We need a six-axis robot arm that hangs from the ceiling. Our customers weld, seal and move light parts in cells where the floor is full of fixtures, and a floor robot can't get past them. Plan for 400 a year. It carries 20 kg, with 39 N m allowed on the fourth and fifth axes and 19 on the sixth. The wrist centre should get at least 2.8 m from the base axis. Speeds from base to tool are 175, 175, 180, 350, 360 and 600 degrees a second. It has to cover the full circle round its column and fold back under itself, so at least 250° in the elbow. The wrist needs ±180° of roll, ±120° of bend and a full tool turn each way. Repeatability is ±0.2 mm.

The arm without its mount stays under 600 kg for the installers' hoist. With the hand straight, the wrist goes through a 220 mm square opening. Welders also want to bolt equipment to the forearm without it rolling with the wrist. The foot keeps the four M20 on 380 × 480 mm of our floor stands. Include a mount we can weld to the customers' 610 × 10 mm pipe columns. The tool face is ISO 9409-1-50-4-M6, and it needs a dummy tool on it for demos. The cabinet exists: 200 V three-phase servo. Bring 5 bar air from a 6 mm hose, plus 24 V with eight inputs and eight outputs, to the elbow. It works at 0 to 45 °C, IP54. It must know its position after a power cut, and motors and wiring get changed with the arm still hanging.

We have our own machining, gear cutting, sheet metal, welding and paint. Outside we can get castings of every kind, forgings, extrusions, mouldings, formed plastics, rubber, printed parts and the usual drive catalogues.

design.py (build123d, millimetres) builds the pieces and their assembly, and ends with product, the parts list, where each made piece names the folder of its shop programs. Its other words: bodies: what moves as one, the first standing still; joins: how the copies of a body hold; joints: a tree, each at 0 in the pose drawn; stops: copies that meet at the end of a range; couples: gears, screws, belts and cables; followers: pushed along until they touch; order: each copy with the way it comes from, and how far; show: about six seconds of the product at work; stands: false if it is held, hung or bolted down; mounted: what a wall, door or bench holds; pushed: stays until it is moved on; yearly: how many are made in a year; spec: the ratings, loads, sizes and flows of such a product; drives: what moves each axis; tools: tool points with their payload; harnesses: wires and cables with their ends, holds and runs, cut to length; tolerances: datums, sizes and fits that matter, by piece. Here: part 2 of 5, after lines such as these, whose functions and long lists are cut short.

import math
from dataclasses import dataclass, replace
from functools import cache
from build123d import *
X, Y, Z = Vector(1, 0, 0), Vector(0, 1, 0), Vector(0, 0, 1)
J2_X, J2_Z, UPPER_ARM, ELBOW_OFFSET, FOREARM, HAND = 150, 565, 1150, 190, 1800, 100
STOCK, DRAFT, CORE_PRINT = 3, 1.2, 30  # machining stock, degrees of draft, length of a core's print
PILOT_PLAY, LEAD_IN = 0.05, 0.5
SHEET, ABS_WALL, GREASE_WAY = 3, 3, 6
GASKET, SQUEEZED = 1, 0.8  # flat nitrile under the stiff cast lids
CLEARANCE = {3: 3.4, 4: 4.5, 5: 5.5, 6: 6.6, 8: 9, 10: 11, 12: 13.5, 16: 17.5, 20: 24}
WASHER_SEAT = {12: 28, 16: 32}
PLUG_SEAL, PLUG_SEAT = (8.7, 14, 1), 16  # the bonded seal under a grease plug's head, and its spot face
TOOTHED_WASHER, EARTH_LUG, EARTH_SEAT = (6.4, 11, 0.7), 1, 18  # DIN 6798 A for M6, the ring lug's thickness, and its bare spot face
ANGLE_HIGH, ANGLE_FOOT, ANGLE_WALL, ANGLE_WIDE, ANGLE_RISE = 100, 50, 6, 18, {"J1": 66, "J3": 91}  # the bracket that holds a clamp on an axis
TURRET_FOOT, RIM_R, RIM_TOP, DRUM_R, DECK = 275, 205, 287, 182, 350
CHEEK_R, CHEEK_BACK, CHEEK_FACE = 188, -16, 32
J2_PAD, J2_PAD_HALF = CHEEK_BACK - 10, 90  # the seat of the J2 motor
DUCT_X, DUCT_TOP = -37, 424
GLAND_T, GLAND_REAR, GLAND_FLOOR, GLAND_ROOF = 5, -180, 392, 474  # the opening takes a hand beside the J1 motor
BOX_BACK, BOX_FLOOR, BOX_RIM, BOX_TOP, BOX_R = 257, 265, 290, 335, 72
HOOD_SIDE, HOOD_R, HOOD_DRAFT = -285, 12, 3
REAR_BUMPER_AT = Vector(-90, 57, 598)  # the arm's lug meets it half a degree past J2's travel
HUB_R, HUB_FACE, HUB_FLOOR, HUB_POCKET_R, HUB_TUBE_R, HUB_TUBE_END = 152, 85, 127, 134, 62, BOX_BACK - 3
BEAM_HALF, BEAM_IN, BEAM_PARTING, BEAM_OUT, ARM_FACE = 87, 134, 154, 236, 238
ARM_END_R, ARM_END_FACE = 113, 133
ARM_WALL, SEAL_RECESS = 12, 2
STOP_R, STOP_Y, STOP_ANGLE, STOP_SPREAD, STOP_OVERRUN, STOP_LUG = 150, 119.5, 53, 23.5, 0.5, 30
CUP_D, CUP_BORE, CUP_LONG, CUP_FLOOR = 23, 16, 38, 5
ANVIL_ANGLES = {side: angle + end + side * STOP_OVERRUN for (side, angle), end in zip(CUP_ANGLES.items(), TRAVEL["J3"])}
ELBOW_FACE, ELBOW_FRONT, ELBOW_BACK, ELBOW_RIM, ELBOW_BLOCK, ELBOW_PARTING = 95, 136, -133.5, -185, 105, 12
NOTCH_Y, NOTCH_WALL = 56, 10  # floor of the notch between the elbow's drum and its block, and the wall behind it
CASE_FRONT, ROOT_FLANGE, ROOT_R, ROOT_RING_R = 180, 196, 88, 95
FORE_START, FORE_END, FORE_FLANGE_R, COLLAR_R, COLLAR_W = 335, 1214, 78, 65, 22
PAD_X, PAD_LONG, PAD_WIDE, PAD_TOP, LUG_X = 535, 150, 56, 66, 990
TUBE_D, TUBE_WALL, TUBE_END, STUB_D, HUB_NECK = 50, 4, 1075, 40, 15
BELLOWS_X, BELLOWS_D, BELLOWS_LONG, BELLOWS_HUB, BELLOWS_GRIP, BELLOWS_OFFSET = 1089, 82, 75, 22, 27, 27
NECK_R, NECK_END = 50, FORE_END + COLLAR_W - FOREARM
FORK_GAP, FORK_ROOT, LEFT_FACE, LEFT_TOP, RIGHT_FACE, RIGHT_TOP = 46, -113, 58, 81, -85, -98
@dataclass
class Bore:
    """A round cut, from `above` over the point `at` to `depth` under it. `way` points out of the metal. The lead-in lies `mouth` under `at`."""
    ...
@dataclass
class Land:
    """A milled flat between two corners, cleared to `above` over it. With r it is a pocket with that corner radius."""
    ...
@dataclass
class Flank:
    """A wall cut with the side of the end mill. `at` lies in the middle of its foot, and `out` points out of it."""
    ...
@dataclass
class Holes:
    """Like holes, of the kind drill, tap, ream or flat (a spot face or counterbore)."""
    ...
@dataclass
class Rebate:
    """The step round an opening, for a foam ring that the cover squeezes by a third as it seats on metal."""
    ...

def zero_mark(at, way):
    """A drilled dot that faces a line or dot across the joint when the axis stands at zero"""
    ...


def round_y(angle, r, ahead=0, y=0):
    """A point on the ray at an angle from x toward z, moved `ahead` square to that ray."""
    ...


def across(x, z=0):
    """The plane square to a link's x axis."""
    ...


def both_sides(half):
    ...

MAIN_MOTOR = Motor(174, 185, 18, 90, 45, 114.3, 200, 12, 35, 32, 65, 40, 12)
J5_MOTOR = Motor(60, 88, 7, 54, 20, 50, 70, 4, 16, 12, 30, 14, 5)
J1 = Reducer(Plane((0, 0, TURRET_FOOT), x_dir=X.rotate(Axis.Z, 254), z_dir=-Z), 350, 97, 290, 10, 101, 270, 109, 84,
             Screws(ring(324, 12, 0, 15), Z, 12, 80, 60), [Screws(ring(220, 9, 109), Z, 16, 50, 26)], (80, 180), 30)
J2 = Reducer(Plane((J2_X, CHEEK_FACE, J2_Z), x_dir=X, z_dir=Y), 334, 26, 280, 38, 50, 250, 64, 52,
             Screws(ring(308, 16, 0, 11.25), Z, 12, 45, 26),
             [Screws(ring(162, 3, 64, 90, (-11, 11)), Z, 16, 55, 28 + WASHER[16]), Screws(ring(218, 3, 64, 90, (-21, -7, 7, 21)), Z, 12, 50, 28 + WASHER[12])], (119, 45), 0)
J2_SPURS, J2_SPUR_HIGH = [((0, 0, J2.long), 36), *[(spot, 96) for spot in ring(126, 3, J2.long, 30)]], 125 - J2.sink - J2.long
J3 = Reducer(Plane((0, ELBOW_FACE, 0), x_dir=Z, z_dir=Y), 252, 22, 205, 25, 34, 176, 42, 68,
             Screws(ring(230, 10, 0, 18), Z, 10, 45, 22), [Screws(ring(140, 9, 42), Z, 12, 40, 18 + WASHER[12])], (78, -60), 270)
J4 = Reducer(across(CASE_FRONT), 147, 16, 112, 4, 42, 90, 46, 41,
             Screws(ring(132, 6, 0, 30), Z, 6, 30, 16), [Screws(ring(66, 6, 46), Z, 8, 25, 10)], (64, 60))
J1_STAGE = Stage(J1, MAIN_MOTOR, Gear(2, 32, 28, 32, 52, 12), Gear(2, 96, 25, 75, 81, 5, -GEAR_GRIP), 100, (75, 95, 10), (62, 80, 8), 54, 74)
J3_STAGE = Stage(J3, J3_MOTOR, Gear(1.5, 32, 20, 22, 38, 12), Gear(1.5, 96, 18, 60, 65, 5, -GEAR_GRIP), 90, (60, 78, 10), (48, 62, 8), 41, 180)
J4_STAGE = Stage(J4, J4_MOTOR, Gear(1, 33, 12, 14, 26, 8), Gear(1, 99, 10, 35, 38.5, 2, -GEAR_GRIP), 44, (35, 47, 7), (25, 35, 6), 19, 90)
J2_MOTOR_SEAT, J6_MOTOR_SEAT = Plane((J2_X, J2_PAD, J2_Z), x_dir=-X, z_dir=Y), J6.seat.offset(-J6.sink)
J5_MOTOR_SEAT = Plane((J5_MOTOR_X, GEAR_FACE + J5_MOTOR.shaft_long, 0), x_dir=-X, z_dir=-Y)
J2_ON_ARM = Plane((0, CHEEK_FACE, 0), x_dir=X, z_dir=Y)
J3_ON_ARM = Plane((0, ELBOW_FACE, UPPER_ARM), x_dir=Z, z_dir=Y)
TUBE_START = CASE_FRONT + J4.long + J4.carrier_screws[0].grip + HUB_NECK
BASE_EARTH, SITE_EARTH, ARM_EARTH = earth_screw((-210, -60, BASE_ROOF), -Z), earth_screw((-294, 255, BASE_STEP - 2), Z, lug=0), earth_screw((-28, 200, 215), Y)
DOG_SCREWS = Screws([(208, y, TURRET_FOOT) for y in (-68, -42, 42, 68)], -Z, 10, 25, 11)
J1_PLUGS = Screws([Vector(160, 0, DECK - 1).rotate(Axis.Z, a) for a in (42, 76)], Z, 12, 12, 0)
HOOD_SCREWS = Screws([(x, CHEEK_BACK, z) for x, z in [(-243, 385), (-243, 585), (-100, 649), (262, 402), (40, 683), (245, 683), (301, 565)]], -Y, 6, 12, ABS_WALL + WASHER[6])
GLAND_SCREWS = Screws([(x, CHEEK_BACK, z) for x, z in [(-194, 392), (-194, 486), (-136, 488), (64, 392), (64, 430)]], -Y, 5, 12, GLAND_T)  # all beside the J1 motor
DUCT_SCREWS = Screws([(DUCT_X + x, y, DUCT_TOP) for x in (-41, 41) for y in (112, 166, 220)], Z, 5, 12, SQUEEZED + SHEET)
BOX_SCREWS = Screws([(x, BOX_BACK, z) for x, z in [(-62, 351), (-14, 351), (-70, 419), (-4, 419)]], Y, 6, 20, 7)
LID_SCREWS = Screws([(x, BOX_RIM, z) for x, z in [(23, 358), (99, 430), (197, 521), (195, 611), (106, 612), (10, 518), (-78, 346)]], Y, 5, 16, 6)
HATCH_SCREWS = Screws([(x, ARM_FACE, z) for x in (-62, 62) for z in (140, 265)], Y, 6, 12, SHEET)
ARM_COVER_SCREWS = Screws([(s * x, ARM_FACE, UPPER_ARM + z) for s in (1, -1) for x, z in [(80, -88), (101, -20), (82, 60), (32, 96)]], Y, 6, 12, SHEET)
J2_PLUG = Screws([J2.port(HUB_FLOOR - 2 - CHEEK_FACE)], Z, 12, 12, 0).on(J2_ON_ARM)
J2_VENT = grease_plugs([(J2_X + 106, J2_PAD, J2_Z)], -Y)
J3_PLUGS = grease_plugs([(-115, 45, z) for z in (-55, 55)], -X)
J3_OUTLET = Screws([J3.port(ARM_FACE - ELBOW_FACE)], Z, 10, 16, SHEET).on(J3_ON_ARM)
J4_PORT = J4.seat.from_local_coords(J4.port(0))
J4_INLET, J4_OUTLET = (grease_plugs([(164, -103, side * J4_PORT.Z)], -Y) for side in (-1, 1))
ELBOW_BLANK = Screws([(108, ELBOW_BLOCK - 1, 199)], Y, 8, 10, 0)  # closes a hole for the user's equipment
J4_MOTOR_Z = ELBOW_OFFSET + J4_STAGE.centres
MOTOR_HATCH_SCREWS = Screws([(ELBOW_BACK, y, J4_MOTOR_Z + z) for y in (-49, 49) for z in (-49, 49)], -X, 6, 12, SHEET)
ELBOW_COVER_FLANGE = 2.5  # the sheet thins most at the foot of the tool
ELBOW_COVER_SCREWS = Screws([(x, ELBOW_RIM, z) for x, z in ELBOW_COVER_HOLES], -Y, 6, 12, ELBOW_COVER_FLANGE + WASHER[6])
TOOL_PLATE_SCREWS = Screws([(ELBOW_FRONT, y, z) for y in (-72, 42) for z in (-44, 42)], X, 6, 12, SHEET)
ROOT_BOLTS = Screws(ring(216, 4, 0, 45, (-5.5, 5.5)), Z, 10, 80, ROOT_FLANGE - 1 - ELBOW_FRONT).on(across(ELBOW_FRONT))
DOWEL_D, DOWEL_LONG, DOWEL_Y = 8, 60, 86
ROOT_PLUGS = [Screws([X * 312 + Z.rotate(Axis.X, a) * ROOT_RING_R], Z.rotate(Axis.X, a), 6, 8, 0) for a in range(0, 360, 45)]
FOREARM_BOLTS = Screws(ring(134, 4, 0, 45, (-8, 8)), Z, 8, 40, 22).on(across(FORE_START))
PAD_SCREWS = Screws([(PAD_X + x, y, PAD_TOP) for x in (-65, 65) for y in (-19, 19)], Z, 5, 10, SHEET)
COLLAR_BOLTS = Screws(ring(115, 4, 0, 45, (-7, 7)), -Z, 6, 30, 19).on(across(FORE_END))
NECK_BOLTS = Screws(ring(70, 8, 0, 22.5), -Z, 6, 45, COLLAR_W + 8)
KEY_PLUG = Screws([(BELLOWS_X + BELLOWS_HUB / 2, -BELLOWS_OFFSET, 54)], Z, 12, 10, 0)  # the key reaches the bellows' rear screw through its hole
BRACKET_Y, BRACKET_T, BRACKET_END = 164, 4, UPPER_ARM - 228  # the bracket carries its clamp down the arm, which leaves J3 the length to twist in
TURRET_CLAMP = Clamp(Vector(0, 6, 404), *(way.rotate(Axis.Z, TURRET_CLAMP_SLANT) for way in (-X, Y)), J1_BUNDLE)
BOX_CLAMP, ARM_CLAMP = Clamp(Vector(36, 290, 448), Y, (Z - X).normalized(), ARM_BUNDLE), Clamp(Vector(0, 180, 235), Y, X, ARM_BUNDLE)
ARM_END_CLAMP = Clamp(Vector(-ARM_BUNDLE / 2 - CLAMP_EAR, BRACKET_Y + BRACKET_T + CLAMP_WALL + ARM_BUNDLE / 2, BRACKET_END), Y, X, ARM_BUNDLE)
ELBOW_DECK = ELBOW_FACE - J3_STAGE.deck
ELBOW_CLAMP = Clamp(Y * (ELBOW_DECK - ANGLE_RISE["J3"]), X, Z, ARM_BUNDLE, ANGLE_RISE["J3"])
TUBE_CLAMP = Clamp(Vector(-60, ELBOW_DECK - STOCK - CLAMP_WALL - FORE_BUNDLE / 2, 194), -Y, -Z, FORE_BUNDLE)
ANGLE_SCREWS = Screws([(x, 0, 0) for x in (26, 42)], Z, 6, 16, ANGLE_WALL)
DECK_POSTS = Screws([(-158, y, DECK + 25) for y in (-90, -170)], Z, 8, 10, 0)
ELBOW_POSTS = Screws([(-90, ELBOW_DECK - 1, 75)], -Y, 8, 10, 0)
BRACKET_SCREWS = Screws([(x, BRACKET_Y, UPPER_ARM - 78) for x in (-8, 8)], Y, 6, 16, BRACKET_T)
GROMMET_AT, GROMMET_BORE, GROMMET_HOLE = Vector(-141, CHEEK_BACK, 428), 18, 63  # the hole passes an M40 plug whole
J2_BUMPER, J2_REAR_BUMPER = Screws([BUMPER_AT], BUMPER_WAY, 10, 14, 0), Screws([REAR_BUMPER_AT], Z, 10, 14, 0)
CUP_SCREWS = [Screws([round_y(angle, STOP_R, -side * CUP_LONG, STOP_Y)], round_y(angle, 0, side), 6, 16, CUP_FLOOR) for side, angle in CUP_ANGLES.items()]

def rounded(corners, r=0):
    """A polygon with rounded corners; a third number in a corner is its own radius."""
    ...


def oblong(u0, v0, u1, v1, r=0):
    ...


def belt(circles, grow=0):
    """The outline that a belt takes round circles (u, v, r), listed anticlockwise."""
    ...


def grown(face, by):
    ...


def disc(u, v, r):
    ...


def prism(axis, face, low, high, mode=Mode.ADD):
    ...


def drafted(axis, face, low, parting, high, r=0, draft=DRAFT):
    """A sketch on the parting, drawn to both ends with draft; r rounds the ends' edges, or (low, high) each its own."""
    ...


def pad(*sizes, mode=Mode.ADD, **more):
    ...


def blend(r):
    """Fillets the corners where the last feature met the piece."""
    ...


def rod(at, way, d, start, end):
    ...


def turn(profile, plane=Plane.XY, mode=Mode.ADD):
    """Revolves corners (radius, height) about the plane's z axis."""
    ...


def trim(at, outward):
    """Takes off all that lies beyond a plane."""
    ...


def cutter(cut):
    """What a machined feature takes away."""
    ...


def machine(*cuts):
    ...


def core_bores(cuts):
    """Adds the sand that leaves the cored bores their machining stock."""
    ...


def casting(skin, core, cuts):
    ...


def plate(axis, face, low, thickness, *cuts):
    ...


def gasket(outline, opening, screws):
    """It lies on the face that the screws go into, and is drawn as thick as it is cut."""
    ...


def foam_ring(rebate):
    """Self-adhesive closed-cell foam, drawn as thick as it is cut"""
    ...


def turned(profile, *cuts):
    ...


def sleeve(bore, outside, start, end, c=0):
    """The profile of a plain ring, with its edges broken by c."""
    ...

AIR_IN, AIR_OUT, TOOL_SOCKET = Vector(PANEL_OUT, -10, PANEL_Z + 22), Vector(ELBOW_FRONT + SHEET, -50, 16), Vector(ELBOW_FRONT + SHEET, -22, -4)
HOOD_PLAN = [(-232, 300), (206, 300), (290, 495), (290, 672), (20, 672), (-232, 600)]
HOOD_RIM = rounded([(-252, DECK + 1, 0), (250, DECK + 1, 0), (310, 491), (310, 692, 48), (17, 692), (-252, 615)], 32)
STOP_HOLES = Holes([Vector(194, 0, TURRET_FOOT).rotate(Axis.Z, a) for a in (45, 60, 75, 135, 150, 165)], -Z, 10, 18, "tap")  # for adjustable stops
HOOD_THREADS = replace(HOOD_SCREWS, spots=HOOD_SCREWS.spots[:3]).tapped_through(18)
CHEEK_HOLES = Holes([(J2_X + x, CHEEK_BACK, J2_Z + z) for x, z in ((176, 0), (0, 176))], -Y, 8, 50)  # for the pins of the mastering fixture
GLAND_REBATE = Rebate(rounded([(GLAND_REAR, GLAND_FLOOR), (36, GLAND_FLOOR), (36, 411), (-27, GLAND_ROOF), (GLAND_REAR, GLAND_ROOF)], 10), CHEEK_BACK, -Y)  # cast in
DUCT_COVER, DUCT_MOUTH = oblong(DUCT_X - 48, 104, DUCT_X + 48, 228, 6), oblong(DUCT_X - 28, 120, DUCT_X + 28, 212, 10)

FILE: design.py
TURRET_CUTS = [
    Land((-RIM_R - 5, -RIM_R - 5, TURRET_FOOT), (240, RIM_R + 5, TURRET_FOOT), -Z, "J1 face"),
    *J1_STAGE.seats(280, 3), J1.case_screws.on(J1.seat).tapped(), DOG_SCREWS.tapped_through(16),
    Land((-126, -229, TURRET_FOOT + J1_STAGE.deck), (55, -34.5, TURRET_FOOT + J1_STAGE.deck), Z, "J1 motor seat", 8, 24),
    *J1_STAGE.motor_bores(70), J1_PLUGS.spot_faced(6, 22), J1_PLUGS.tapped_through(15), DECK_POSTS.spot_faced(6, 18), DECK_POSTS.tapped(),
    TURRET_CLAMP.screw().tapped(), GLAND_SCREWS.tapped(),
    Land((DUCT_X - 64, 102, DUCT_TOP), (DUCT_X + 64, 230, DUCT_TOP), Z, "duct cover seat", 12, 10), DUCT_SCREWS.tapped(),
    Bore(J2.seat.origin, Y, J2.outer + 4, 0, "J2 face"), Bore(J2.seat.origin, Y, J2.spigot, J2.sink + 2, "reducer pilot", cored=True, lead_in=1),
    J2.case_screws.on(J2.seat).tapped(), Land((-95, BOX_BACK, 328), (20, BOX_BACK, 442), Y, "duct end"), BOX_SCREWS.tapped(),
    Bore(J2.seat.origin, Y, MAIN_MOTOR.pilot, CHEEK_FACE - J2_PAD + 2 * STOCK + 1, "motor pilot", cored=True, mouth=J2.sink + 2),
    Bore(J2_MOTOR_SEAT.origin, -Y, 240, 0, "J2 motor seat"), MAIN_MOTOR.recess(J2_MOTOR_SEAT), J2_VENT.tapped(), J2_VENT.passage(20),
    MAIN_MOTOR.screws().on(J2_MOTOR_SEAT).tapped_through(18), HOOD_THREADS, replace(HOOD_SCREWS, spots=HOOD_SCREWS.spots[3:]).tapped(),
    J2_BUMPER.tapped(above=1), J2_REAR_BUMPER.tapped(above=1), STOP_HOLES, CHEEK_HOLES]


def turret_shelf():
    """The floor under the two motors, which closes the shoulder cover."""
    with BuildPart() as shelf:
        pad(Y, oblong(-230, DECK - 18, 222, DECK, 7), HOOD_SIDE + 4, 0, 0, draft=1)
        trim((20, HOOD_SIDE + 4, 0), (-0.2, -1, 0))
    return shelf.part


@cache
def turret_skin():
    raw_foot = TURRET_FOOT - STOCK
    with BuildPart() as skin:
        turn([(0, raw_foot), (RIM_R, raw_foot), (RIM_R, RIM_TOP, 3), (DRUM_R, RIM_TOP + 2, 5), (DRUM_R, DECK + 1, 6), (128, DECK + 4, 8), (112, 370, 8), (0, 373)])
        pad(Y, oblong(150, raw_foot - 1, 230, RIM_TOP + 4, 5), -86, 0, 86, 2)  # lug for the dog
        pad(Y, belt([(J2_X, J2_Z, CHEEK_R), (-30, 330, 20), (203, 302, 18)]), CHEEK_BACK, 0, CHEEK_FACE - 1, (0, 6))
        pad(Y, disc(J2_X, J2_Z, J2.outer / 2 + 1), 0, 0, CHEEK_FACE + STOCK)
        pad(Y, Pos(J2_X, J2_Z) * oblong(-J2_PAD_HALF, -J2_PAD_HALF, J2_PAD_HALF, J2_PAD_HALF, 30), J2_PAD - STOCK, 0, 0)
        pad(Y, Pos(J2_X, J2_Z) * oblong(70, -12, 118, 12, 11), J2_PAD - STOCK, 0, 0)  # boss for the grease plug
        pad(Y, rounded([(-254, 335), (-175, 295), (215, 320), (312, 491), (312, 694, 50), (17, 694), (-254, 617)], 20), CHEEK_BACK, 0, 2)
        add(turret_shelf())
        pad(Y, oblong(-178, 336, 55, 381, 8), -218, 0, 0, draft=1)  # pad for the J1 motor and the tie posts
        pad(Y, rounded([(-168, 325), (48, 325), (48, 414), (-24, 486), (-192, 486), (-192, 385), (-168, 365)], 12), 0, 0, 72, 8)  # hood over the J1 pipe
        blend(4)
        pad(Y, oblong(DUCT_X - 53, 333, DUCT_X + 53, 437, 14), 0, 0, BOX_BACK + STOCK, draft=1)  # cable duct
        blend(4)
        pad(Y, rounded([(140, 284), (214, 284), (222, 299), (173, 348), (140, 348)], 6), 0, 0, 90, 3)  # bumper boss
        x, y, z = REAR_BUMPER_AT
        pad(Y, rounded([(x - 30, z + 1.2), (x - 30, z - 24), (x + 62, z - 44), (x + 62, z + 1.2)], 5), 0, 0, y + 25, 3)
        add(drafted(Y, oblong(35, RIM_TOP - 8, 150, DECK - 2, 6), 0, 0, RIM_R) & rod(Z * TURRET_FOOT, Z, 2 * DRUM_R + 12, 0, 80))  # swelling round the grease ways
    return skin.part


@cache
def turret_core():
    with BuildPart() as core:
        core_bores(TURRET_CUTS)
        for plug in J1_PLUGS.spots:  # grease ways to the gear room
            add(rod(Z * 325, Vector(plug.X, plug.Y).normalized(), 22, 130, 168))
        prism(Z, disc(0, 0, J1_STAGE.pipe_bore / 2) & oblong(-40, CHEEK_BACK + 8, 40, 40), DECK, 400)
        prism(Y, GLAND_REBATE.opening, CHEEK_BACK - 4, 60)
        add(cutter(GLAND_REBATE))
        prism(Y, oblong(DUCT_X - 32, 363, DUCT_X + 32, 416, 14), 40, BOX_BACK + STOCK + 1)
        prism(Z, DUCT_MOUTH, 400, 440)
        near, far = (TURRET_CLAMP.screw().spots[0] + TURRET_CLAMP.side * s for s in (-11, 11))  # the clamp's seat
        prism(Z, rounded([(near.X, near.Y), (far.X, far.Y), (far.X, 61), (40, 61), (40, near.Y)]), GLAND_FLOOR - 12, GLAND_ROOF, Mode.SUBTRACT)
    return core.part


def make_turret():
    return casting(turret_skin(), turret_core(), TURRET_CUTS)


def make_gland_plate():
    """It shuts the cable way from J1 against the motors' room"""
    outline = rounded([(-202, 383), (72, 383), (72, 450), (10, 496), (-202, 496)], 8)
    return plate(Y, outline, CHEEK_BACK - GLAND_T, GLAND_T, GLAND_SCREWS.cleared(), Holes([GROMMET_AT], Y, GROMMET_HOLE, GLAND_T))


def make_gland_gasket():
    return foam_ring(GLAND_REBATE)


def make_duct_cover():
    return plate(Z, DUCT_COVER, DUCT_TOP + SQUEEZED, SHEET, DUCT_SCREWS.cleared())


def make_duct_gasket():
    return plate(Z, DUCT_COVER - DUCT_MOUTH, DUCT_TOP, GASKET, DUCT_SCREWS.cleared())


DOG_CUTS = [Land((175, -90, TURRET_FOOT), (235, 90, TURRET_FOOT), Z, "foot"), DOG_SCREWS.spot_faced(4), DOG_SCREWS.cleared()]
DOG_BACK = 182


@cache
def j1_dog_skin():
    with BuildPart() as skin:
        pad(X, oblong(-84, TURRET_FOOT - 14, 84, TURRET_FOOT + STOCK, 4), DOG_BACK, DOG_BACK, 228, 2)
        pad(X, oblong(-20, 205, 20, 268, 6), DOG_BACK, DOG_BACK, 224, 4)
        blend(4)
        pad(X, oblong(-30, 196, 30, 218, 7), DOG_BACK, DOG_BACK, 285, 3)
        pad(X, oblong(-14, 212, 14, 240, 6), DOG_BACK, DOG_BACK, 250, 3)
    return skin.part


def make_j1_dog():
    return casting(j1_dog_skin(), None, DOG_CUTS)


def hood_form(wall):
    """The shoulder cover's facets on a table: the forming tool, or with a wall the sheet over it."""
    with BuildPart() as form:
        plan = Face(rounded(HOOD_PLAN).outer_wire().offset_2d(-HOOD_R, Kind.INTERSECTION))
        pad(Y, plan, HOOD_SIDE + HOOD_R, CHEEK_BACK, CHEEK_BACK, draft=HOOD_DRAFT)
        trim((20, HOOD_SIDE + HOOD_R, 0), (-0.2, -1, 0))
        trim((214, HOOD_SIDE + HOOD_R, 0), (0.7, -1, 0))  # keeps the cover within the turret's swept radius of 368
        offset(amount=HOOD_R - ABS_WALL + wall, kind=Kind.ARC)
        prism(Y, oblong(-400, 100, 450, 860), CHEEK_BACK - wall, CHEEK_BACK + 20)
        fillet(form.faces().filter_by(Axis.Y).sort_by(Axis.Y)[-2].inner_wires()[0].edges(), 6 - wall)
    return form.part


HOOD_DRAIN = Holes([(J2_X, CHEEK_BACK - 14, 672)], Z, 8, 6)  # at the lowest point of the hanging cover


def make_shoulder_cover():
    """A guard with no gasket: the two motors under it and their round plugs are sealed themselves."""
    with BuildPart() as piece:
        add(hood_form(ABS_WALL))
        prism(Y, HOOD_RIM, HOOD_SIDE - 1, CHEEK_BACK + 1, Mode.INTERSECT)
        add(hood_form(0), mode=Mode.SUBTRACT)
        machine(HOOD_SCREWS.cleared(), HOOD_DRAIN)
    return piece.part


BOX_PLAN = [(J2_X, J2_Z, BOX_R), (-64, 418, 28), (-64, 360, 28), (-4, 360, 28)]
BOX_CUTS = [Land((-100, BOX_BACK, 325), (230, BOX_BACK, 645), -Y, "back"), Land((-100, BOX_RIM, 325), (230, BOX_RIM, 645), Y, "rim"),
            BOX_SCREWS.spot_faced(3), BOX_SCREWS.cleared(), LID_SCREWS.tapped(), BOX_CLAMP.screw().tapped()]


@cache
def cable_box_skin():
    return drafted(Y, belt(BOX_PLAN), BOX_BACK - STOCK, BOX_RIM + STOCK, BOX_RIM + STOCK)


@cache
def cable_box_core():
    top = BOX_RIM + STOCK
    with BuildPart() as core:
        pad(Y, belt(BOX_PLAN, -6), BOX_FLOOR, top, top, 3, 2)
        for x, _, z in LID_SCREWS.spots:
            pad(Y, disc(x, z, 7.5), BOX_FLOOR - 1, BOX_FLOOR - 1, top, mode=Mode.SUBTRACT)
        for x, y, z in BOX_CLAMP.screw().spots:
            pad(Y, disc(x, z, 12), BOX_FLOOR - 1, BOX_FLOOR - 1, y, draft=5, mode=Mode.SUBTRACT)
        for opening in (disc(J2_X, J2_Z, 44), oblong(-67, 363, -7, 414, 18)):
            pad(Y, opening, BOX_BACK - STOCK, BOX_FLOOR + 1, BOX_FLOOR + 1, draft=5)
    return core.part


def make_cable_box():
    return casting(cable_box_skin(), cable_box_core(), BOX_CUTS)


LID_CUTS = [Land((-100, BOX_RIM + SQUEEZED, 325), (230, BOX_RIM + SQUEEZED, 645), -Y, "rim"), LID_SCREWS.spot_faced(25), LID_SCREWS.cleared()]


def lid_dome(wall):
    with BuildPart() as dome:
        pad(Y, belt(BOX_PLAN, -12 - wall), BOX_RIM - STOCK, BOX_RIM - STOCK, BOX_TOP - wall, draft=6)
        trim((95, BOX_TOP - wall, 510), (0.22, 1, 0.05))
        fillet(dome.edges().filter_by(lambda edge: edge.bounding_box().min.Y > BOX_RIM), 9 - wall)
    return dome.part


@cache
def cable_box_lid_skin():
    with BuildPart() as skin:
        pad(Y, belt(BOX_PLAN), BOX_RIM - STOCK, BOX_RIM - STOCK, BOX_RIM + 8, 3)
        add(lid_dome(0))
        blend(3)
    return skin.part


def cable_box_lid_core():
    return lid_dome(5)


def make_cable_box_lid():
    return casting(cable_box_lid_skin(), cable_box_lid_core(), LID_CUTS)


def make_lid_gasket():
    return gasket(belt(BOX_PLAN), belt(BOX_PLAN, -17), LID_SCREWS)


# ======== Upper arm

def stop_flank(middle, way, out):
    """A face of the J3 stop's lugs, which a cup stands on or meets."""
    return Flank(middle - way * (CUP_D / 2 + 1.5), way, out, STOP_LUG + 14, CUP_D + 3, "J3 stop face")


def stop_lug(flanks):
    """The outline of a lug between its two faces, with their stock."""
    ends = [[f.at + f.out * STOCK + f.out.cross(Y) * side * STOP_LUG / 2 for side in (-1, 1)] for f in flanks]
    return rounded([(p.X, p.Z) for pair in ends for p in pair], 3)


ARM_END = [(0, UPPER_ARM, ARM_END_R), (-88, UPPER_ARM - 82, 20), (88, UPPER_ARM - 82, 20)]
HATCH = oblong(-72, 128, 72, 276, 8)
HATCH_REBATE = Rebate(oblong(-50, 156, 50, 252, 14), ARM_FACE, Y)
ARM_END_REBATE = Rebate(belt([(0, UPPER_ARM, 88), (-50, UPPER_ARM - 74, 16), (50, UPPER_ARM - 74, 16)]), ARM_FACE, Y, 6)
HUB_BOLTS = [screws.on(J2_ON_ARM) for screws in J2.carrier_screws]
ARM_END_BOLTS = J3.carrier_screws[0].on(J3_ON_ARM)
MASTERING_HOLES = Holes([(160, 84, -42), (114, 40, 262), (-127, 132, UPPER_ARM)], -Y, 8, 74)  # for the pins of the mastering fixture
ANVILS = [stop_flank(round_y(angle, STOP_R, y=STOP_Y) + Z * UPPER_ARM, -Y, round_y(angle, 0, -side)) for side, angle in ANVIL_ANGLES.items()]
ARM_CUTS = [
    Bore(Y * HUB_FACE, -Y, 296, 0, "hub face"), Bore(Y * HUB_FACE, -Y, J2.carrier, CHEEK_FACE + J2.long - HUB_FACE, "J2 pilot", lead_in=1),
    Bore(Vector(0, ARM_END_FACE, UPPER_ARM), -Y, 216, 0, "elbow face"),
    Bore(Vector(0, ARM_END_FACE, UPPER_ARM), -Y, J3.carrier, ELBOW_FACE + J3.long - ARM_END_FACE, "J3 pilot", lead_in=1),
    Land((-85, ARM_FACE, 115), (85, ARM_FACE, 290), Y, "hatch seat", r=10),
    Land((-120, ARM_FACE, UPPER_ARM - 115), (120, ARM_FACE, UPPER_ARM + 120), Y, "cover seat"),
    *[Bore(J2_ON_ARM.from_local_coords(spot), -Y, d + 3, J2_SPUR_HIGH + 1, "spur gear room", 0.5) for spot, d in reversed(J2_SPURS)],
    *[cut for screws in (*HUB_BOLTS, ARM_END_BOLTS) for cut in (screws.seats().spot_faced(12, WASHER_SEAT[screws.size]), screws.seats().cleared())],
    Bore(Y * HUB_TUBE_END, Y, 116, SEAL_RECESS, "seal recess"), Land((-26, BRACKET_Y, UPPER_ARM - 88.5), (26, BRACKET_Y, UPPER_ARM - 63), Y, "bracket seat", r=10),
    J2_PLUG.spot_faced(30), J2_PLUG.tapped(), J2_PLUG.passage(33), HATCH_SCREWS.tapped(), ARM_COVER_SCREWS.tapped(), HATCH_REBATE, ARM_END_REBATE,
    J3_OUTLET.tapped(), J3_OUTLET.passage(55), J3_OUTLET.passage(55).from_behind(ARM_FACE - ELBOW_FACE - J3.long),
    ARM_EARTH.seat_faced(STOCK, EARTH_SEAT), ARM_EARTH.tapped(), *ANVILS,
    ARM_CLAMP.screw().tapped(), BRACKET_SCREWS.tapped(), MASTERING_HOLES, zero_mark((168, 95, 0), X), zero_mark((-139, 144, UPPER_ARM), -X)]


def arm_hub():
    """The drum on the J2 reducer, which flares into the beam."""
    with BuildPart() as hub:
        pad(Y, belt([(0, 0, HUB_R), (46, 430, 14), (-46, 430, 14)]), HUB_FACE + 1, BEAM_PARTING, 215)
        trim((0, 168, 0), (0, 1, -0.22))
        trim((0, HUB_FACE + 1, 285), (0, -1, 0.36))
    return hub.part


@cache
def upper_arm_skin():
    end = UPPER_ARM
    with BuildPart() as skin:
        with BuildSketch(mode=Mode.PRIVATE) as beam:
            add(rounded([(-BEAM_HALF, 60), (BEAM_HALF, 60), (BEAM_HALF, end - 195, 150), (ARM_END_R + 2, end - 100, 80), (ARM_END_R + 2, end, 0),
                         (-ARM_END_R - 2, end, 0), (-ARM_END_R - 2, end - 100, 80), (-BEAM_HALF, end - 195, 150)], 24))
            add(disc(0, end, ARM_END_R + 2))
        pad(Y, beam.face(), BEAM_IN, BEAM_PARTING, BEAM_OUT, (12, 16))
        pad(Y, oblong(-18, end + 100, 18, end + ARM_END_R + 2.2, 3), BEAM_PARTING - 6, BEAM_PARTING, BEAM_PARTING + 32)  # gate pad
        pad(Y, belt(ARM_END, 1), 200, 200, ARM_FACE + STOCK)
        pad(Y, disc(0, end, 101), ARM_END_FACE - STOCK, BEAM_PARTING, BEAM_PARTING)
        pad(Y, oblong(-75, 124, 75, 280, 10), 215, 215, ARM_FACE + STOCK)
        add(arm_hub())
        blend(4)
        pad(Y, disc(0, 0, 142), HUB_FACE - STOCK, 100, 100, draft=5)
        pad(Y, disc(0, 0, HUB_POCKET_R + 3), HUB_FLOOR, 250, 250, 8, mode=Mode.SUBTRACT)
        pad(Y, disc(0, 0, HUB_TUBE_R + 3), HUB_FLOOR - 1, HUB_FLOOR - 1, HUB_TUBE_END, 3)
        pad(Y, oblong(-44, 20, 44, 150, 16), HUB_FLOOR - 1, HUB_FLOOR - 1, BEAM_OUT - 2, 10)
        blend(4)
        for angle in (-14, -150):  # ribs between the bolt clusters
            pad(Y, Rot(0, 0, angle) * oblong(40, -15, 146, 15, 10), HUB_FLOOR - 1, HUB_FLOOR - 1, 148, 6, 5)
            blend(4)
        pad(Y, rounded([(50, 197), (122, 197), (122, 282), (50, 282)], 12), 42, 100, 112, 6)  # J2 stop lug
        pad(Y, oblong(138, -62, 168, 20, 10), HUB_FACE + 1, 100, 112, 4)  # tab for the zero mark
        blend(4)
        pad(Y, oblong(-139, end - 22, -105, end + 22, 8), BEAM_IN + 2, BEAM_PARTING, BEAM_PARTING + 4, 3)  # tab for J3's zero mark
        blend(4)
        pad(Y, stop_lug(ANVILS), STOP_Y - CUP_D / 2, BEAM_PARTING, BEAM_PARTING, 1.5)
        blend(2)
    return skin.part


@cache
def upper_arm_core():
    inner, outer, half = BEAM_IN + ARM_WALL, BEAM_OUT - ARM_WALL, BEAM_HALF - ARM_WALL
    with BuildPart() as core:
        pad(Y, oblong(-half, 152, half, UPPER_ARM - 104, 14), inner, BEAM_PARTING + 10, outer, 10)
        pad(Y, rounded([(-106, 154), (106, 154), (78, 280), (-78, 280)], 16), HUB_FACE + 15, 160, 186, 10)
        pad(Y, belt([(0, UPPER_ARM, 92), (-66, UPPER_ARM - 108, 22), (66, UPPER_ARM - 108, 22)]), 157, 170, outer - 1, 6)
        pad(Y, oblong(-31, 0, 31, 175, 12), inner + 1, 165, outer - 2, 8)
        add(rod(ARM_CLAMP.screw().spots[0], Y, 22, -80, 0), mode=Mode.SUBTRACT)
        x, y, z = ARM_EARTH.spots[0]  # a rib brings the earth screw up under the hatch
        prism(Y, oblong(-110, z - 8, x + 8, z + 8, 7.5), HUB_FACE, y + STOCK - 1, Mode.SUBTRACT)
        prism(Y, grown(stop_lug(ANVILS), 10), BEAM_IN, BEAM_PARTING + 2, Mode.SUBTRACT)  # backs the J3 stop's lug
        prism(Y, oblong(-17, UPPER_ARM - 87, 17, UPPER_ARM - 69, 8), BEAM_IN, BRACKET_Y + 2, Mode.SUBTRACT)
        add(rod((0, 0, 0), Y, 96, HUB_FLOOR + 3, HUB_TUBE_END + 1))
        add(rod((0, ARM_END_FACE, UPPER_ARM), Y, 60, -STOCK - 1, 30))
        prism(Y, HATCH_REBATE.opening, 200, ARM_FACE + STOCK + 1)
        prism(Y, ARM_END_REBATE.opening, 200, ARM_FACE + STOCK + 1)
        r, angle = J3.grease  # a rib brings the grease way out to the cover
        extrude(J3_ON_ARM * (Rot(0, 0, angle) * oblong(r - 10, -10, r + 30, 10, 9)), ARM_FACE, mode=Mode.SUBTRACT)
    return core.part


def make_upper_arm():
    return casting(upper_arm_skin(), upper_arm_core(), ARM_CUTS)


def make_arm_hatch():
    return plate(Y, HATCH, ARM_FACE, SHEET, HATCH_SCREWS.cleared())


def make_arm_cover():
    return plate(Y, belt(ARM_END, -1), ARM_FACE, SHEET, ARM_COVER_SCREWS.cleared(), J3_OUTLET.cleared())


def make_hatch_gasket():
    return foam_ring(HATCH_REBATE)


def make_arm_cover_gasket():
    return foam_ring(ARM_END_REBATE)


BRACKET_THREAD = ARM_END_CLAMP.screw().tapped_through(BRACKET_T)


def make_harness_bracket():
    return plate(Y, oblong(-15, BRACKET_END - 10, 15, UPPER_ARM - 71, 7), BRACKET_Y, BRACKET_T, BRACKET_SCREWS.cleared(), BRACKET_THREAD)


# ======== Elbow

def dowel_holes(x, way, depth, z=0):
    return Holes([(x, y, z) for y in (DOWEL_Y, -DOWEL_Y)], way, DOWEL_D, depth, "ream")


ELBOW_PLAN = [(-112, -8, 20), (-76, -50, 20), (114, -60, 20), (114, 297, 20), (-60, 297, 20), (-112, 228, 20)]
ELBOW_MOUTH = [(-103, -6, 24), (-72, -41, 24), (105, -51, 24), (105, 210, 24), (-103, 210, 24)]
ELBOW_DOME = rounded([(-106, -4), (-70, -44), (108, -52), (108, 212), (-106, 212)], 32)
ELBOW_REBATE = Rebate(grown(ELBOW_DOME, -3), ELBOW_RIM, -Y, 6)
SOCKET_REBATE = Rebate(oblong(-63, -28, -2, 30, 10), ELBOW_FRONT, X)
MOTOR_REBATE = Rebate(oblong(-44, J4_MOTOR_Z - 44, 44, J4_MOTOR_Z + 44, 14), ELBOW_BACK, -X, 6)  # the J4 motor is changed through it
CASE_PLAN = both_sides([(105, 68), (50, 122), (-50, 122), (-105, 68)])
CUP_SEATS = [stop_flank(screw.spots[0], Y, screw.way) for screw in CUP_SCREWS]
ELBOW_HOLES = Holes([(x, ELBOW_BLOCK, z) for x in (22, 48) for z in (190, 235)], Y, 6, 9, "tap", 1)  # for the user's equipment

ELBOW_CUTS = [
    Bore(J3.seat.origin, Y, J3.outer + 16, 0, "J3 face", 12), *J3_STAGE.seats(170), J3.case_screws.on(J3.seat).tapped(),
    *CUP_SEATS, *[screw.tapped() for screw in CUP_SCREWS], ELBOW_HOLES,
    ELBOW_BLANK.spot_faced(3), ELBOW_BLANK.tapped(), ELBOW_REBATE, SOCKET_REBATE, MOTOR_REBATE,
    Land((-140, ELBOW_RIM, -90), (140, ELBOW_RIM, 250), -Y, "rim"), ELBOW_COVER_SCREWS.tapped(),
    Land((-72, ELBOW_DECK, 6), (72, ELBOW_DECK, 168), -Y, "J3 motor seat", r=10), ANGLE_SCREWS.on(ELBOW_CLAMP.bracket).tapped(), TUBE_CLAMP.screw().tapped(),
    *J3_STAGE.motor_bores(65.5), ELBOW_POSTS.spot_faced(3, 18), ELBOW_POSTS.tapped(),
    Land((ELBOW_BACK, -170, 40), (ELBOW_BACK, 65, 320), -X, "back", 7), MOTOR_HATCH_SCREWS.tapped(),
    J3_PLUGS.seat_faced(12, PLUG_SEAT), J3_PLUGS.tapped(), J3_PLUGS.passage(56),
    Land((ELBOW_FRONT, -115, -70), (ELBOW_FRONT, 115, 325), X, "front"), ROOT_BOLTS.on(Plane.XY.offset(ELBOW_OFFSET)).tapped(), TOOL_PLATE_SCREWS.tapped(18),
    dowel_holes(ELBOW_FRONT, X, 12, ELBOW_OFFSET)]


def elbow_tub(wall, low, high):
    """The room of the J3 and J4 motors."""
    with BuildPart() as tub:
        pad(Y, belt(ELBOW_PLAN, -wall), low, min(ELBOW_PARTING, high - 8), high, (0, 6))
        trim((0, -75, 317 - 1.25 * wall), (0, -0.72, 1))
    return tub.part


@cache
def elbow_housing_skin():
    with BuildPart() as skin:
        pad(Y, oblong(-58, 70, 130, 315, 16), ELBOW_PARTING, ELBOW_PARTING, ELBOW_BLOCK, 8)
        trim((0, ELBOW_BLOCK, 250), (0, 1, 0.75))
        add(elbow_tub(0, ELBOW_RIM - STOCK, 20))
        blend(6)
        pad(Y, disc(0, 0, 133), 5, ELBOW_PARTING, ELBOW_FACE + STOCK, (5, 0))
        pad(Y, oblong(ELBOW_BACK - 5.5, 45, -120, 215, 5), -165, ELBOW_PARTING, ELBOW_PARTING, draft=1)  # seat for the rating plate
        pad(Y, oblong(ELBOW_BACK - 5.5, J4_MOTOR_Z - 59, -30, J4_MOTOR_Z + 58, 5), -58, ELBOW_PARTING, 58, draft=1)  # for the motor hatch
        prism(X, Pos(0, ELBOW_OFFSET) * rounded(CASE_PLAN, 20), ELBOW_FRONT - 32, ELBOW_FRONT + STOCK)
        prism(X, oblong(-85, -58, NOTCH_Y, 80, 8), ELBOW_FRONT - 32, ELBOW_FRONT + STOCK)
        pad(Y, stop_lug(CUP_SEATS), ELBOW_FACE, ELBOW_FACE, STOP_Y + CUP_D / 2, 1.5)
        blend(2)
    return skin.part


@cache
def elbow_housing_core():
    with BuildPart() as core:
        add(elbow_tub(8, ELBOW_RIM + 16, ELBOW_DECK - STOCK))
        prism(X, grown(MOTOR_REBATE.opening, 18), ELBOW_BACK, ELBOW_BACK + 19, Mode.SUBTRACT)
        prism(X, rounded([(-20, 172), (36, 172), (36, 136), (66, 136), (86, 156), (86, 254), (48, 304), (-20, 304)], 12), -46, ELBOW_FRONT - 40)
        prism(Y, rounded([(78, 62), (100, 0), (120, 0), (120, 215), (78, 215)], 8), -10, NOTCH_Y)
        prism(Y, oblong(70, -10, 130, 84), NOTCH_Y - NOTCH_WALL, NOTCH_Y, Mode.SUBTRACT)  # the pocket is shallower behind the notch
        for z in (ELBOW_OFFSET - 79, ELBOW_OFFSET + 79):  # bosses for the root's bolts
            add(rod((ELBOW_FRONT, -79, z), X, 48, -34, 0), mode=Mode.SUBTRACT)
        prism(X, oblong(-45, 170, 45, 301, 8), ELBOW_FRONT - 50, ELBOW_FRONT + STOCK + 1)
        prism(X, SOCKET_REBATE.opening, ELBOW_FRONT - 20, ELBOW_FRONT + STOCK + 1)
        prism(X, MOTOR_REBATE.opening, ELBOW_BACK - 7, -40)
        prism(Y, ELBOW_REBATE.opening, ELBOW_RIM - STOCK - 1, ELBOW_RIM + 20)
        core_bores(ELBOW_CUTS)
    return core.part


def make_elbow_housing():
    return casting(elbow_housing_skin(), elbow_housing_core(), ELBOW_CUTS)


CUP_BLANK = [(0, 0), (CUP_D / 2 - LEAD_IN, 0), (CUP_D / 2, LEAD_IN), (CUP_D / 2, CUP_LONG - LEAD_IN), (CUP_D / 2 - LEAD_IN, CUP_LONG), (0, CUP_LONG)]
CUP_HOLES = [Holes([Z * CUP_LONG], Z, CLEARANCE[6], CUP_LONG + 2), Holes([Z * CUP_LONG], Z, CUP_BORE, CUP_LONG - CUP_FLOOR, "flat")]


def make_j3_bumper():
    return turned(CUP_BLANK, *CUP_HOLES)


def elbow_dome(wall):
    return drafted(Y, grown(ELBOW_DOME, -1.1 * wall) if wall else ELBOW_DOME, ELBOW_RIM - 26 + wall, ELBOW_RIM, ELBOW_RIM, 9 - wall, 25)


def make_elbow_cover():
    with BuildPart() as piece:
        prism(Y, belt(ELBOW_MOUTH), ELBOW_RIM - ELBOW_COVER_FLANGE, ELBOW_RIM)
        add(elbow_dome(0))
        add(elbow_dome(ABS_WALL), mode=Mode.SUBTRACT)
        machine(ELBOW_COVER_SCREWS.cleared())
    return piece.part


def make_elbow_gasket():
    return foam_ring(ELBOW_REBATE)


ANGLE_HOLES = [ANGLE_SCREWS.cleared(), replace(ELBOW_CLAMP.screw(), spots=[Z * rise for rise in ANGLE_RISE.values()], way=-X).tapped_through(ANGLE_WALL)]


def make_clamp_bracket():
    section = [(0, 0), (ANGLE_FOOT, 0), (ANGLE_FOOT, ANGLE_WALL), (ANGLE_WALL, ANGLE_WALL), (ANGLE_WALL, ANGLE_HIGH), (0, ANGLE_HIGH)]
    return plate(Y, rounded(section), -ANGLE_WIDE / 2, ANGLE_WIDE, *ANGLE_HOLES)


def make_motor_hatch():
    return plate(X, oblong(-57, J4_MOTOR_Z - 57, 57, J4_MOTOR_Z + 57, 6), ELBOW_BACK - SHEET, SHEET, MOTOR_HATCH_SCREWS.cleared())


def make_motor_hatch_gasket():
    return foam_ring(MOTOR_REBATE)


def make_socket_gasket():
    return foam_ring(SOCKET_REBATE)


def make_socket_plate():
    return plate(X, oblong(-82, -54, 52, 52, 6), ELBOW_FRONT, SHEET, TOOL_PLATE_SCREWS.cleared(), Holes([TOOL_SOCKET], X, 22.2, SHEET), Holes([AIR_OUT], X, 14.2, SHEET))


CASE_PAD_Y, CASE_PAD_TOP = 25, 128
CASE_PAD_HOLES = Holes([(x, y, CASE_PAD_TOP) for x in (148, 168) for y in (CASE_PAD_Y, -CASE_PAD_Y)], Z, 6, 10, "tap", 1)  # for the user's equipment
CASE_CUTS = [Land((ELBOW_FRONT, -115, -135), (ELBOW_FRONT, 115, 135), -X, "back"), *J4_STAGE.motor_bores(35),
             Holes([J4_STAGE.motor_seat.origin + X * 35], -X, 13, 5.5, "flat"),  # only the pinion screw's head goes deeper: the O-ring keeps its wall
             *[cut for plug, depth in ((J4_INLET, 68), (J4_OUTLET, 50)) for cut in (plug.seat_faced(3, PLUG_SEAT), plug.tapped(), plug.passage(depth))],
             Holes([J4_PORT], X, GREASE_WAY - 2, 17), CASE_PAD_HOLES,
             Land((CASE_FRONT, -115, -135), (CASE_FRONT, 115, 135), X, "front"), *J4_STAGE.seats(106), J4.case_screws.on(J4.seat).tapped(),
             replace(ROOT_BOLTS, grip=CASE_FRONT - ELBOW_FRONT).cleared(), dowel_holes(CASE_FRONT, X, CASE_FRONT - ELBOW_FRONT)]


@cache
def j4_gear_case_skin():
    back, front = ELBOW_FRONT - STOCK, CASE_FRONT + STOCK
    with BuildPart() as skin:
        pad(X, rounded(CASE_PLAN, 20), back, back, front)
        for y in (CASE_PAD_Y, -CASE_PAD_Y):
            pad(X, oblong(y - 14, 110, y + 14, CASE_PAD_TOP + 0.5, 3), back, back, front)
    return skin.part


@cache
def j4_gear_case_core():
    with BuildPart() as core:
        core_bores(CASE_CUTS)
    return core.part


def make_j4_gear_case():
    return casting(j4_gear_case_skin(), j4_gear_case_core(), CASE_CUTS)


# ======== Forearm

ROOT_FRONT = FORE_START + 3
ROOT_CUTS = [Land((CASE_FRONT, -115, -135), (CASE_FRONT, 115, 135), -X, "back"), Bore(X * CASE_FRONT, -X, J4.outer, 26, "reducer pilot", lead_in=1),
             Land((ROOT_FRONT, -100, -100), (ROOT_FRONT, 100, 100), X, "front"), Bore(X * ROOT_FRONT, X, 2 * FORE_FLANGE_R, 3, "forearm pilot", lead_in=LEAD_IN),
             FOREARM_BOLTS.tapped(), ROOT_BOLTS.spot_faced(4), ROOT_BOLTS.cleared(20).from_behind(ROOT_FLANGE - 1 - CASE_FRONT), *[plug.tapped() for plug in ROOT_PLUGS],
             dowel_holes(CASE_FRONT, -X, 9)]


@cache
def forearm_root_skin():
    back, front = CASE_FRONT - STOCK, ROOT_FRONT + STOCK
    with BuildPart() as skin:
        pad(X, rounded(CASE_PLAN, 20), back, back, ROOT_FLANGE, 4)
        turn([(0, back), (ROOT_R + 8, back), (ROOT_R + 8, ROOT_FLANGE - 1), (ROOT_R, ROOT_FLANGE + 6, 8), (ROOT_R, 282, 6), (ROOT_RING_R, 290, 4),
              (ROOT_RING_R, 330, 4), (ROOT_R - 2, front), (0, front)], across(0))
        for side in (1, -1):  # ribs
            prism(Y, rounded([(ROOT_FLANGE - 2, side * 80), (ROOT_FLANGE - 2, side * 114), (250, side * 80)]), -7, 7)
            blend(4)
        prism(Z, rounded([(ROOT_FLANGE - 2, -80), (ROOT_FLANGE - 2, -100), (260, -80)]), -7, 7)
    return skin.part


@cache
def forearm_root_core():
    r = J4.outer / 2
    with BuildPart() as core:
        turn([(0, CASE_FRONT - 4), (r - STOCK, CASE_FRONT - 4), (r - STOCK, 204), (r + 4, 212, 5), (r + 4, 290, 8),
              (46, 312, 6), (46, ROOT_FRONT + 4), (0, ROOT_FRONT + 4)], across(0))
    return core.part


def make_forearm_root():
    return casting(forearm_root_skin(), forearm_root_core(), ROOT_CUTS)


COLLAR_PILOT, FORE_BORE, FORE_SPIGOT, FORE_TURNED = 96, 88, 2 * FORE_FLANGE_R - 3 * PILOT_PLAY, 8
FOREARM_CUTS = [Land((PAD_X - 84, -40, PAD_TOP), (PAD_X + 120, 40, PAD_TOP), Z, "equipment pad", r=10), PAD_SCREWS.tapped(),
                Land((LUG_X - 25, -40, PAD_TOP - 2), (LUG_X + 25, 40, PAD_TOP - 2), Z, "lug", r=10), Holes([(LUG_X, y, PAD_TOP - 2) for y in (-18, 18)], Z, 6, 10, "tap"),
                KEY_PLUG.tapped_through(22),
                Bore(X * FORE_START, -X, 2 * FORE_FLANGE_R + 12, 0, "root face"),
                Bore(X * FORE_END, X, 2 * COLLAR_R + 10, 0, "collar face"), Bore(X * FORE_END, X, COLLAR_PILOT, 4, "collar pilot", lead_in=LEAD_IN),
                *[bolts.cleared(bolts.grip + 4).from_behind(bolts.grip) for bolts in (FOREARM_BOLTS, COLLAR_BOLTS)]]
# Behind each flange the bolts' seats are cut along four flats: their place, the way to the flange, their distance from the axis and their width
BOLT_SEATS = [(X * (FORE_START + FOREARM_BOLTS.grip), -X, 58, 6), (X * (FORE_END - COLLAR_BOLTS.grip), X, 51, 6)]


@cache
def forearm_skin():
    start, end = FORE_START - STOCK, FORE_END + STOCK
    with BuildPart() as skin:
        turn([(0, start), (FORE_FLANGE_R + 2, start), (FORE_FLANGE_R + 2, 356, 2), (73, 362, 3), (58, 455, 200), (54.5, 1120, 200), (62, 1190, 2), (COLLAR_R, 1195, 2),
              (COLLAR_R, end), (0, end)], across(0))
        for angle in range(45, 360, 90):  # scallops for the bolts
            for scallop in ([(359, 90), (359, 56, 3), (430, 56), (470, 62), (470, 90)], [(1193, 90), (1193, 50, 2), (1135, 50), (1095, 58), (1095, 90)]):
                extrude(Rot(angle, 0, 0) * (Plane.XZ * rounded(scallop)), 60, both=True, mode=Mode.SUBTRACT)
        half = PAD_LONG / 2 + 2
        pad(Z, rounded(both_sides([(PAD_X + half + 36, 4, 3), (PAD_X + half, 31), (PAD_X - half, 31)]), 8), 40, 40, PAD_TOP + STOCK, draft=3)
        blend(6)
        pad(Z, oblong(LUG_X - 13, -31, LUG_X + 13, 31, 12), 40, 40, PAD_TOP + 1, draft=3)
        blend(6)
        for x, y, z in KEY_PLUG.spots:
            pad(Z, disc(x, y, 13), 30, 30, z, 1.5, 3)
    return skin.part


@cache
def forearm_core():
    r, start, end = FORE_BORE / 2, FORE_START - STOCK - 1, FORE_END + STOCK + 1
    with BuildPart() as core:
        turn([(0, start), (r, start), (r, 400), (49, 470), (46.5, 1090), (r, 1130), (r, end), (0, end)], across(0))
    return core.part


def make_forearm():
    with BuildPart() as piece:
        add(casting(forearm_skin(), forearm_core(), FOREARM_CUTS))
        turn(sleeve(FORE_SPIGOT, FORE_SPIGOT + 16, 0, FORE_TURNED), across(FORE_START), Mode.SUBTRACT)
        for at, way, floor, wide in BOLT_SEATS:
            for angle in range(45, 360, 90):
                extrude(across(at.X) * (Rot(0, 0, angle) * oblong(floor, -70, 100, 70)), wide, dir=-way, mode=Mode.SUBTRACT)
    return piece.part


def make_pad_cover():
    return plate(Z, oblong(PAD_X - PAD_LONG / 2, -PAD_WIDE / 2, PAD_X + PAD_LONG / 2, PAD_WIDE / 2, 6), PAD_TOP, SHEET, PAD_SCREWS.cleared())


# The drive tube is welded from hub, tube and stub, and takes J4 from the reducer to the collar
# Its hub is centred on the carrier. A clamped bellows joins its stub to the wrist without play, and takes up what is left of misalignment and growth
# After welding it is straightened between centres
TUBE_PLUG_R, HUB_BACK, HUB_RIM = TUBE_D / 2 - TUBE_WALL - 0.15, -HUB_NECK - J4.carrier_screws[0].grip, J4.carrier / 2 + 3
HUB_SCREWS = J4.carrier_screws[0].on(Plane.XY.offset(HUB_BACK - J4.long))
DRIVE_HUB = [(14, HUB_BACK), (J4.carrier / 2, HUB_BACK), (J4.carrier / 2, HUB_BACK - 2.5), (J4.carrier / 2 + LEAD_IN, HUB_BACK - 3), (HUB_RIM - 0.5, HUB_BACK - 3),
             (HUB_RIM, HUB_BACK - 2.5), (HUB_RIM, -HUB_NECK - 0.5), (HUB_RIM - 0.5, -HUB_NECK), (TUBE_D / 2, -HUB_NECK), (TUBE_D / 2, 0),
             (TUBE_PLUG_R, 0), (TUBE_PLUG_R, 14), (TUBE_PLUG_R - 1, 15), (14, 15), (13, 14), (13, HUB_BACK + 1)]
STUB_R, STUB_LONG = (STUB_D - 0.03) / 2, BELLOWS_X + BELLOWS_GRIP - TUBE_END
DRIVE_STUB = [(14, -15), (TUBE_PLUG_R - 1, -15), (TUBE_PLUG_R, -14), (TUBE_PLUG_R, 0), (TUBE_D / 2, 0), (TUBE_D / 2, 10), (STUB_R, 10),
              (STUB_R, STUB_LONG - 5), (STUB_R - 3, STUB_LONG), (14, STUB_LONG), (13, STUB_LONG - 1), (13, -14)]
COUPLING_LONG = FORE_END - BELLOWS_X - BELLOWS_LONG + BELLOWS_GRIP
COUPLING = [(14, -COUPLING_LONG), (STUB_R - 1, -COUPLING_LONG), (STUB_R, 1 - COUPLING_LONG), (STUB_R, -11), (STUB_R + 3, -8), (40.5, -8), (41, -7.5), (41, 0),
            (24.975, 0), (24.975, 3.5), (24.475, 4), (14, 4), (13, 3), (13, 1 - COUPLING_LONG)]
COUPLING_HOLES = NECK_BOLTS.on(Plane.XY.offset(COLLAR_W)).cleared(9)


def make_drive_hub():
    return turned(DRIVE_HUB, HUB_SCREWS.cleared())


def make_drive_tube():
    return turned(sleeve(TUBE_D - 2 * TUBE_WALL, TUBE_D, 0, TUBE_END - TUBE_START))


def make_drive_stub():
    return turned(DRIVE_STUB)


def make_coupling():
    return turned(COUPLING, COUPLING_HOLES)


# ======== Wrist

LEFT_END_R = 42
LEFT_PLAN = [(0, 0, LEFT_END_R), (-118, 31, 20), (-284, 37, 14), (-284, -37, 14), (-118, -31, 20)]
RIGHT_PLAN = [(0, 0, 63), (-170, 22, 40), (-345, 6, 12), (-345, -6, 12), (-170, -22, 40)]
RIGHT_COVER_PLAN = [(0, 0, 62), (-165, 22, 38), (-206, 37, 14), (-206, -37, 14), (-165, -22, 38)]
IDLER_PIN_D = 10
J5_MOTOR_THREADS = J5_MOTOR.screws().on(J5_MOTOR_SEAT).tapped_through(14).from_behind(14)
WRIST_MARKS = [zero_mark((NECK_END + 6, 0, NECK_R), Z), zero_mark((0, FORK_GAP + 5, LEFT_END_R + 0.4), Z)]
NECK_PAD_Y = -NECK_R - 7
NECK_PAD_HOLES = Holes([(NECK_END + 14, NECK_PAD_Y, z) for z in (-10, 10)], -Y, 5, 8, "tap", 1)  # for the mastering fixture
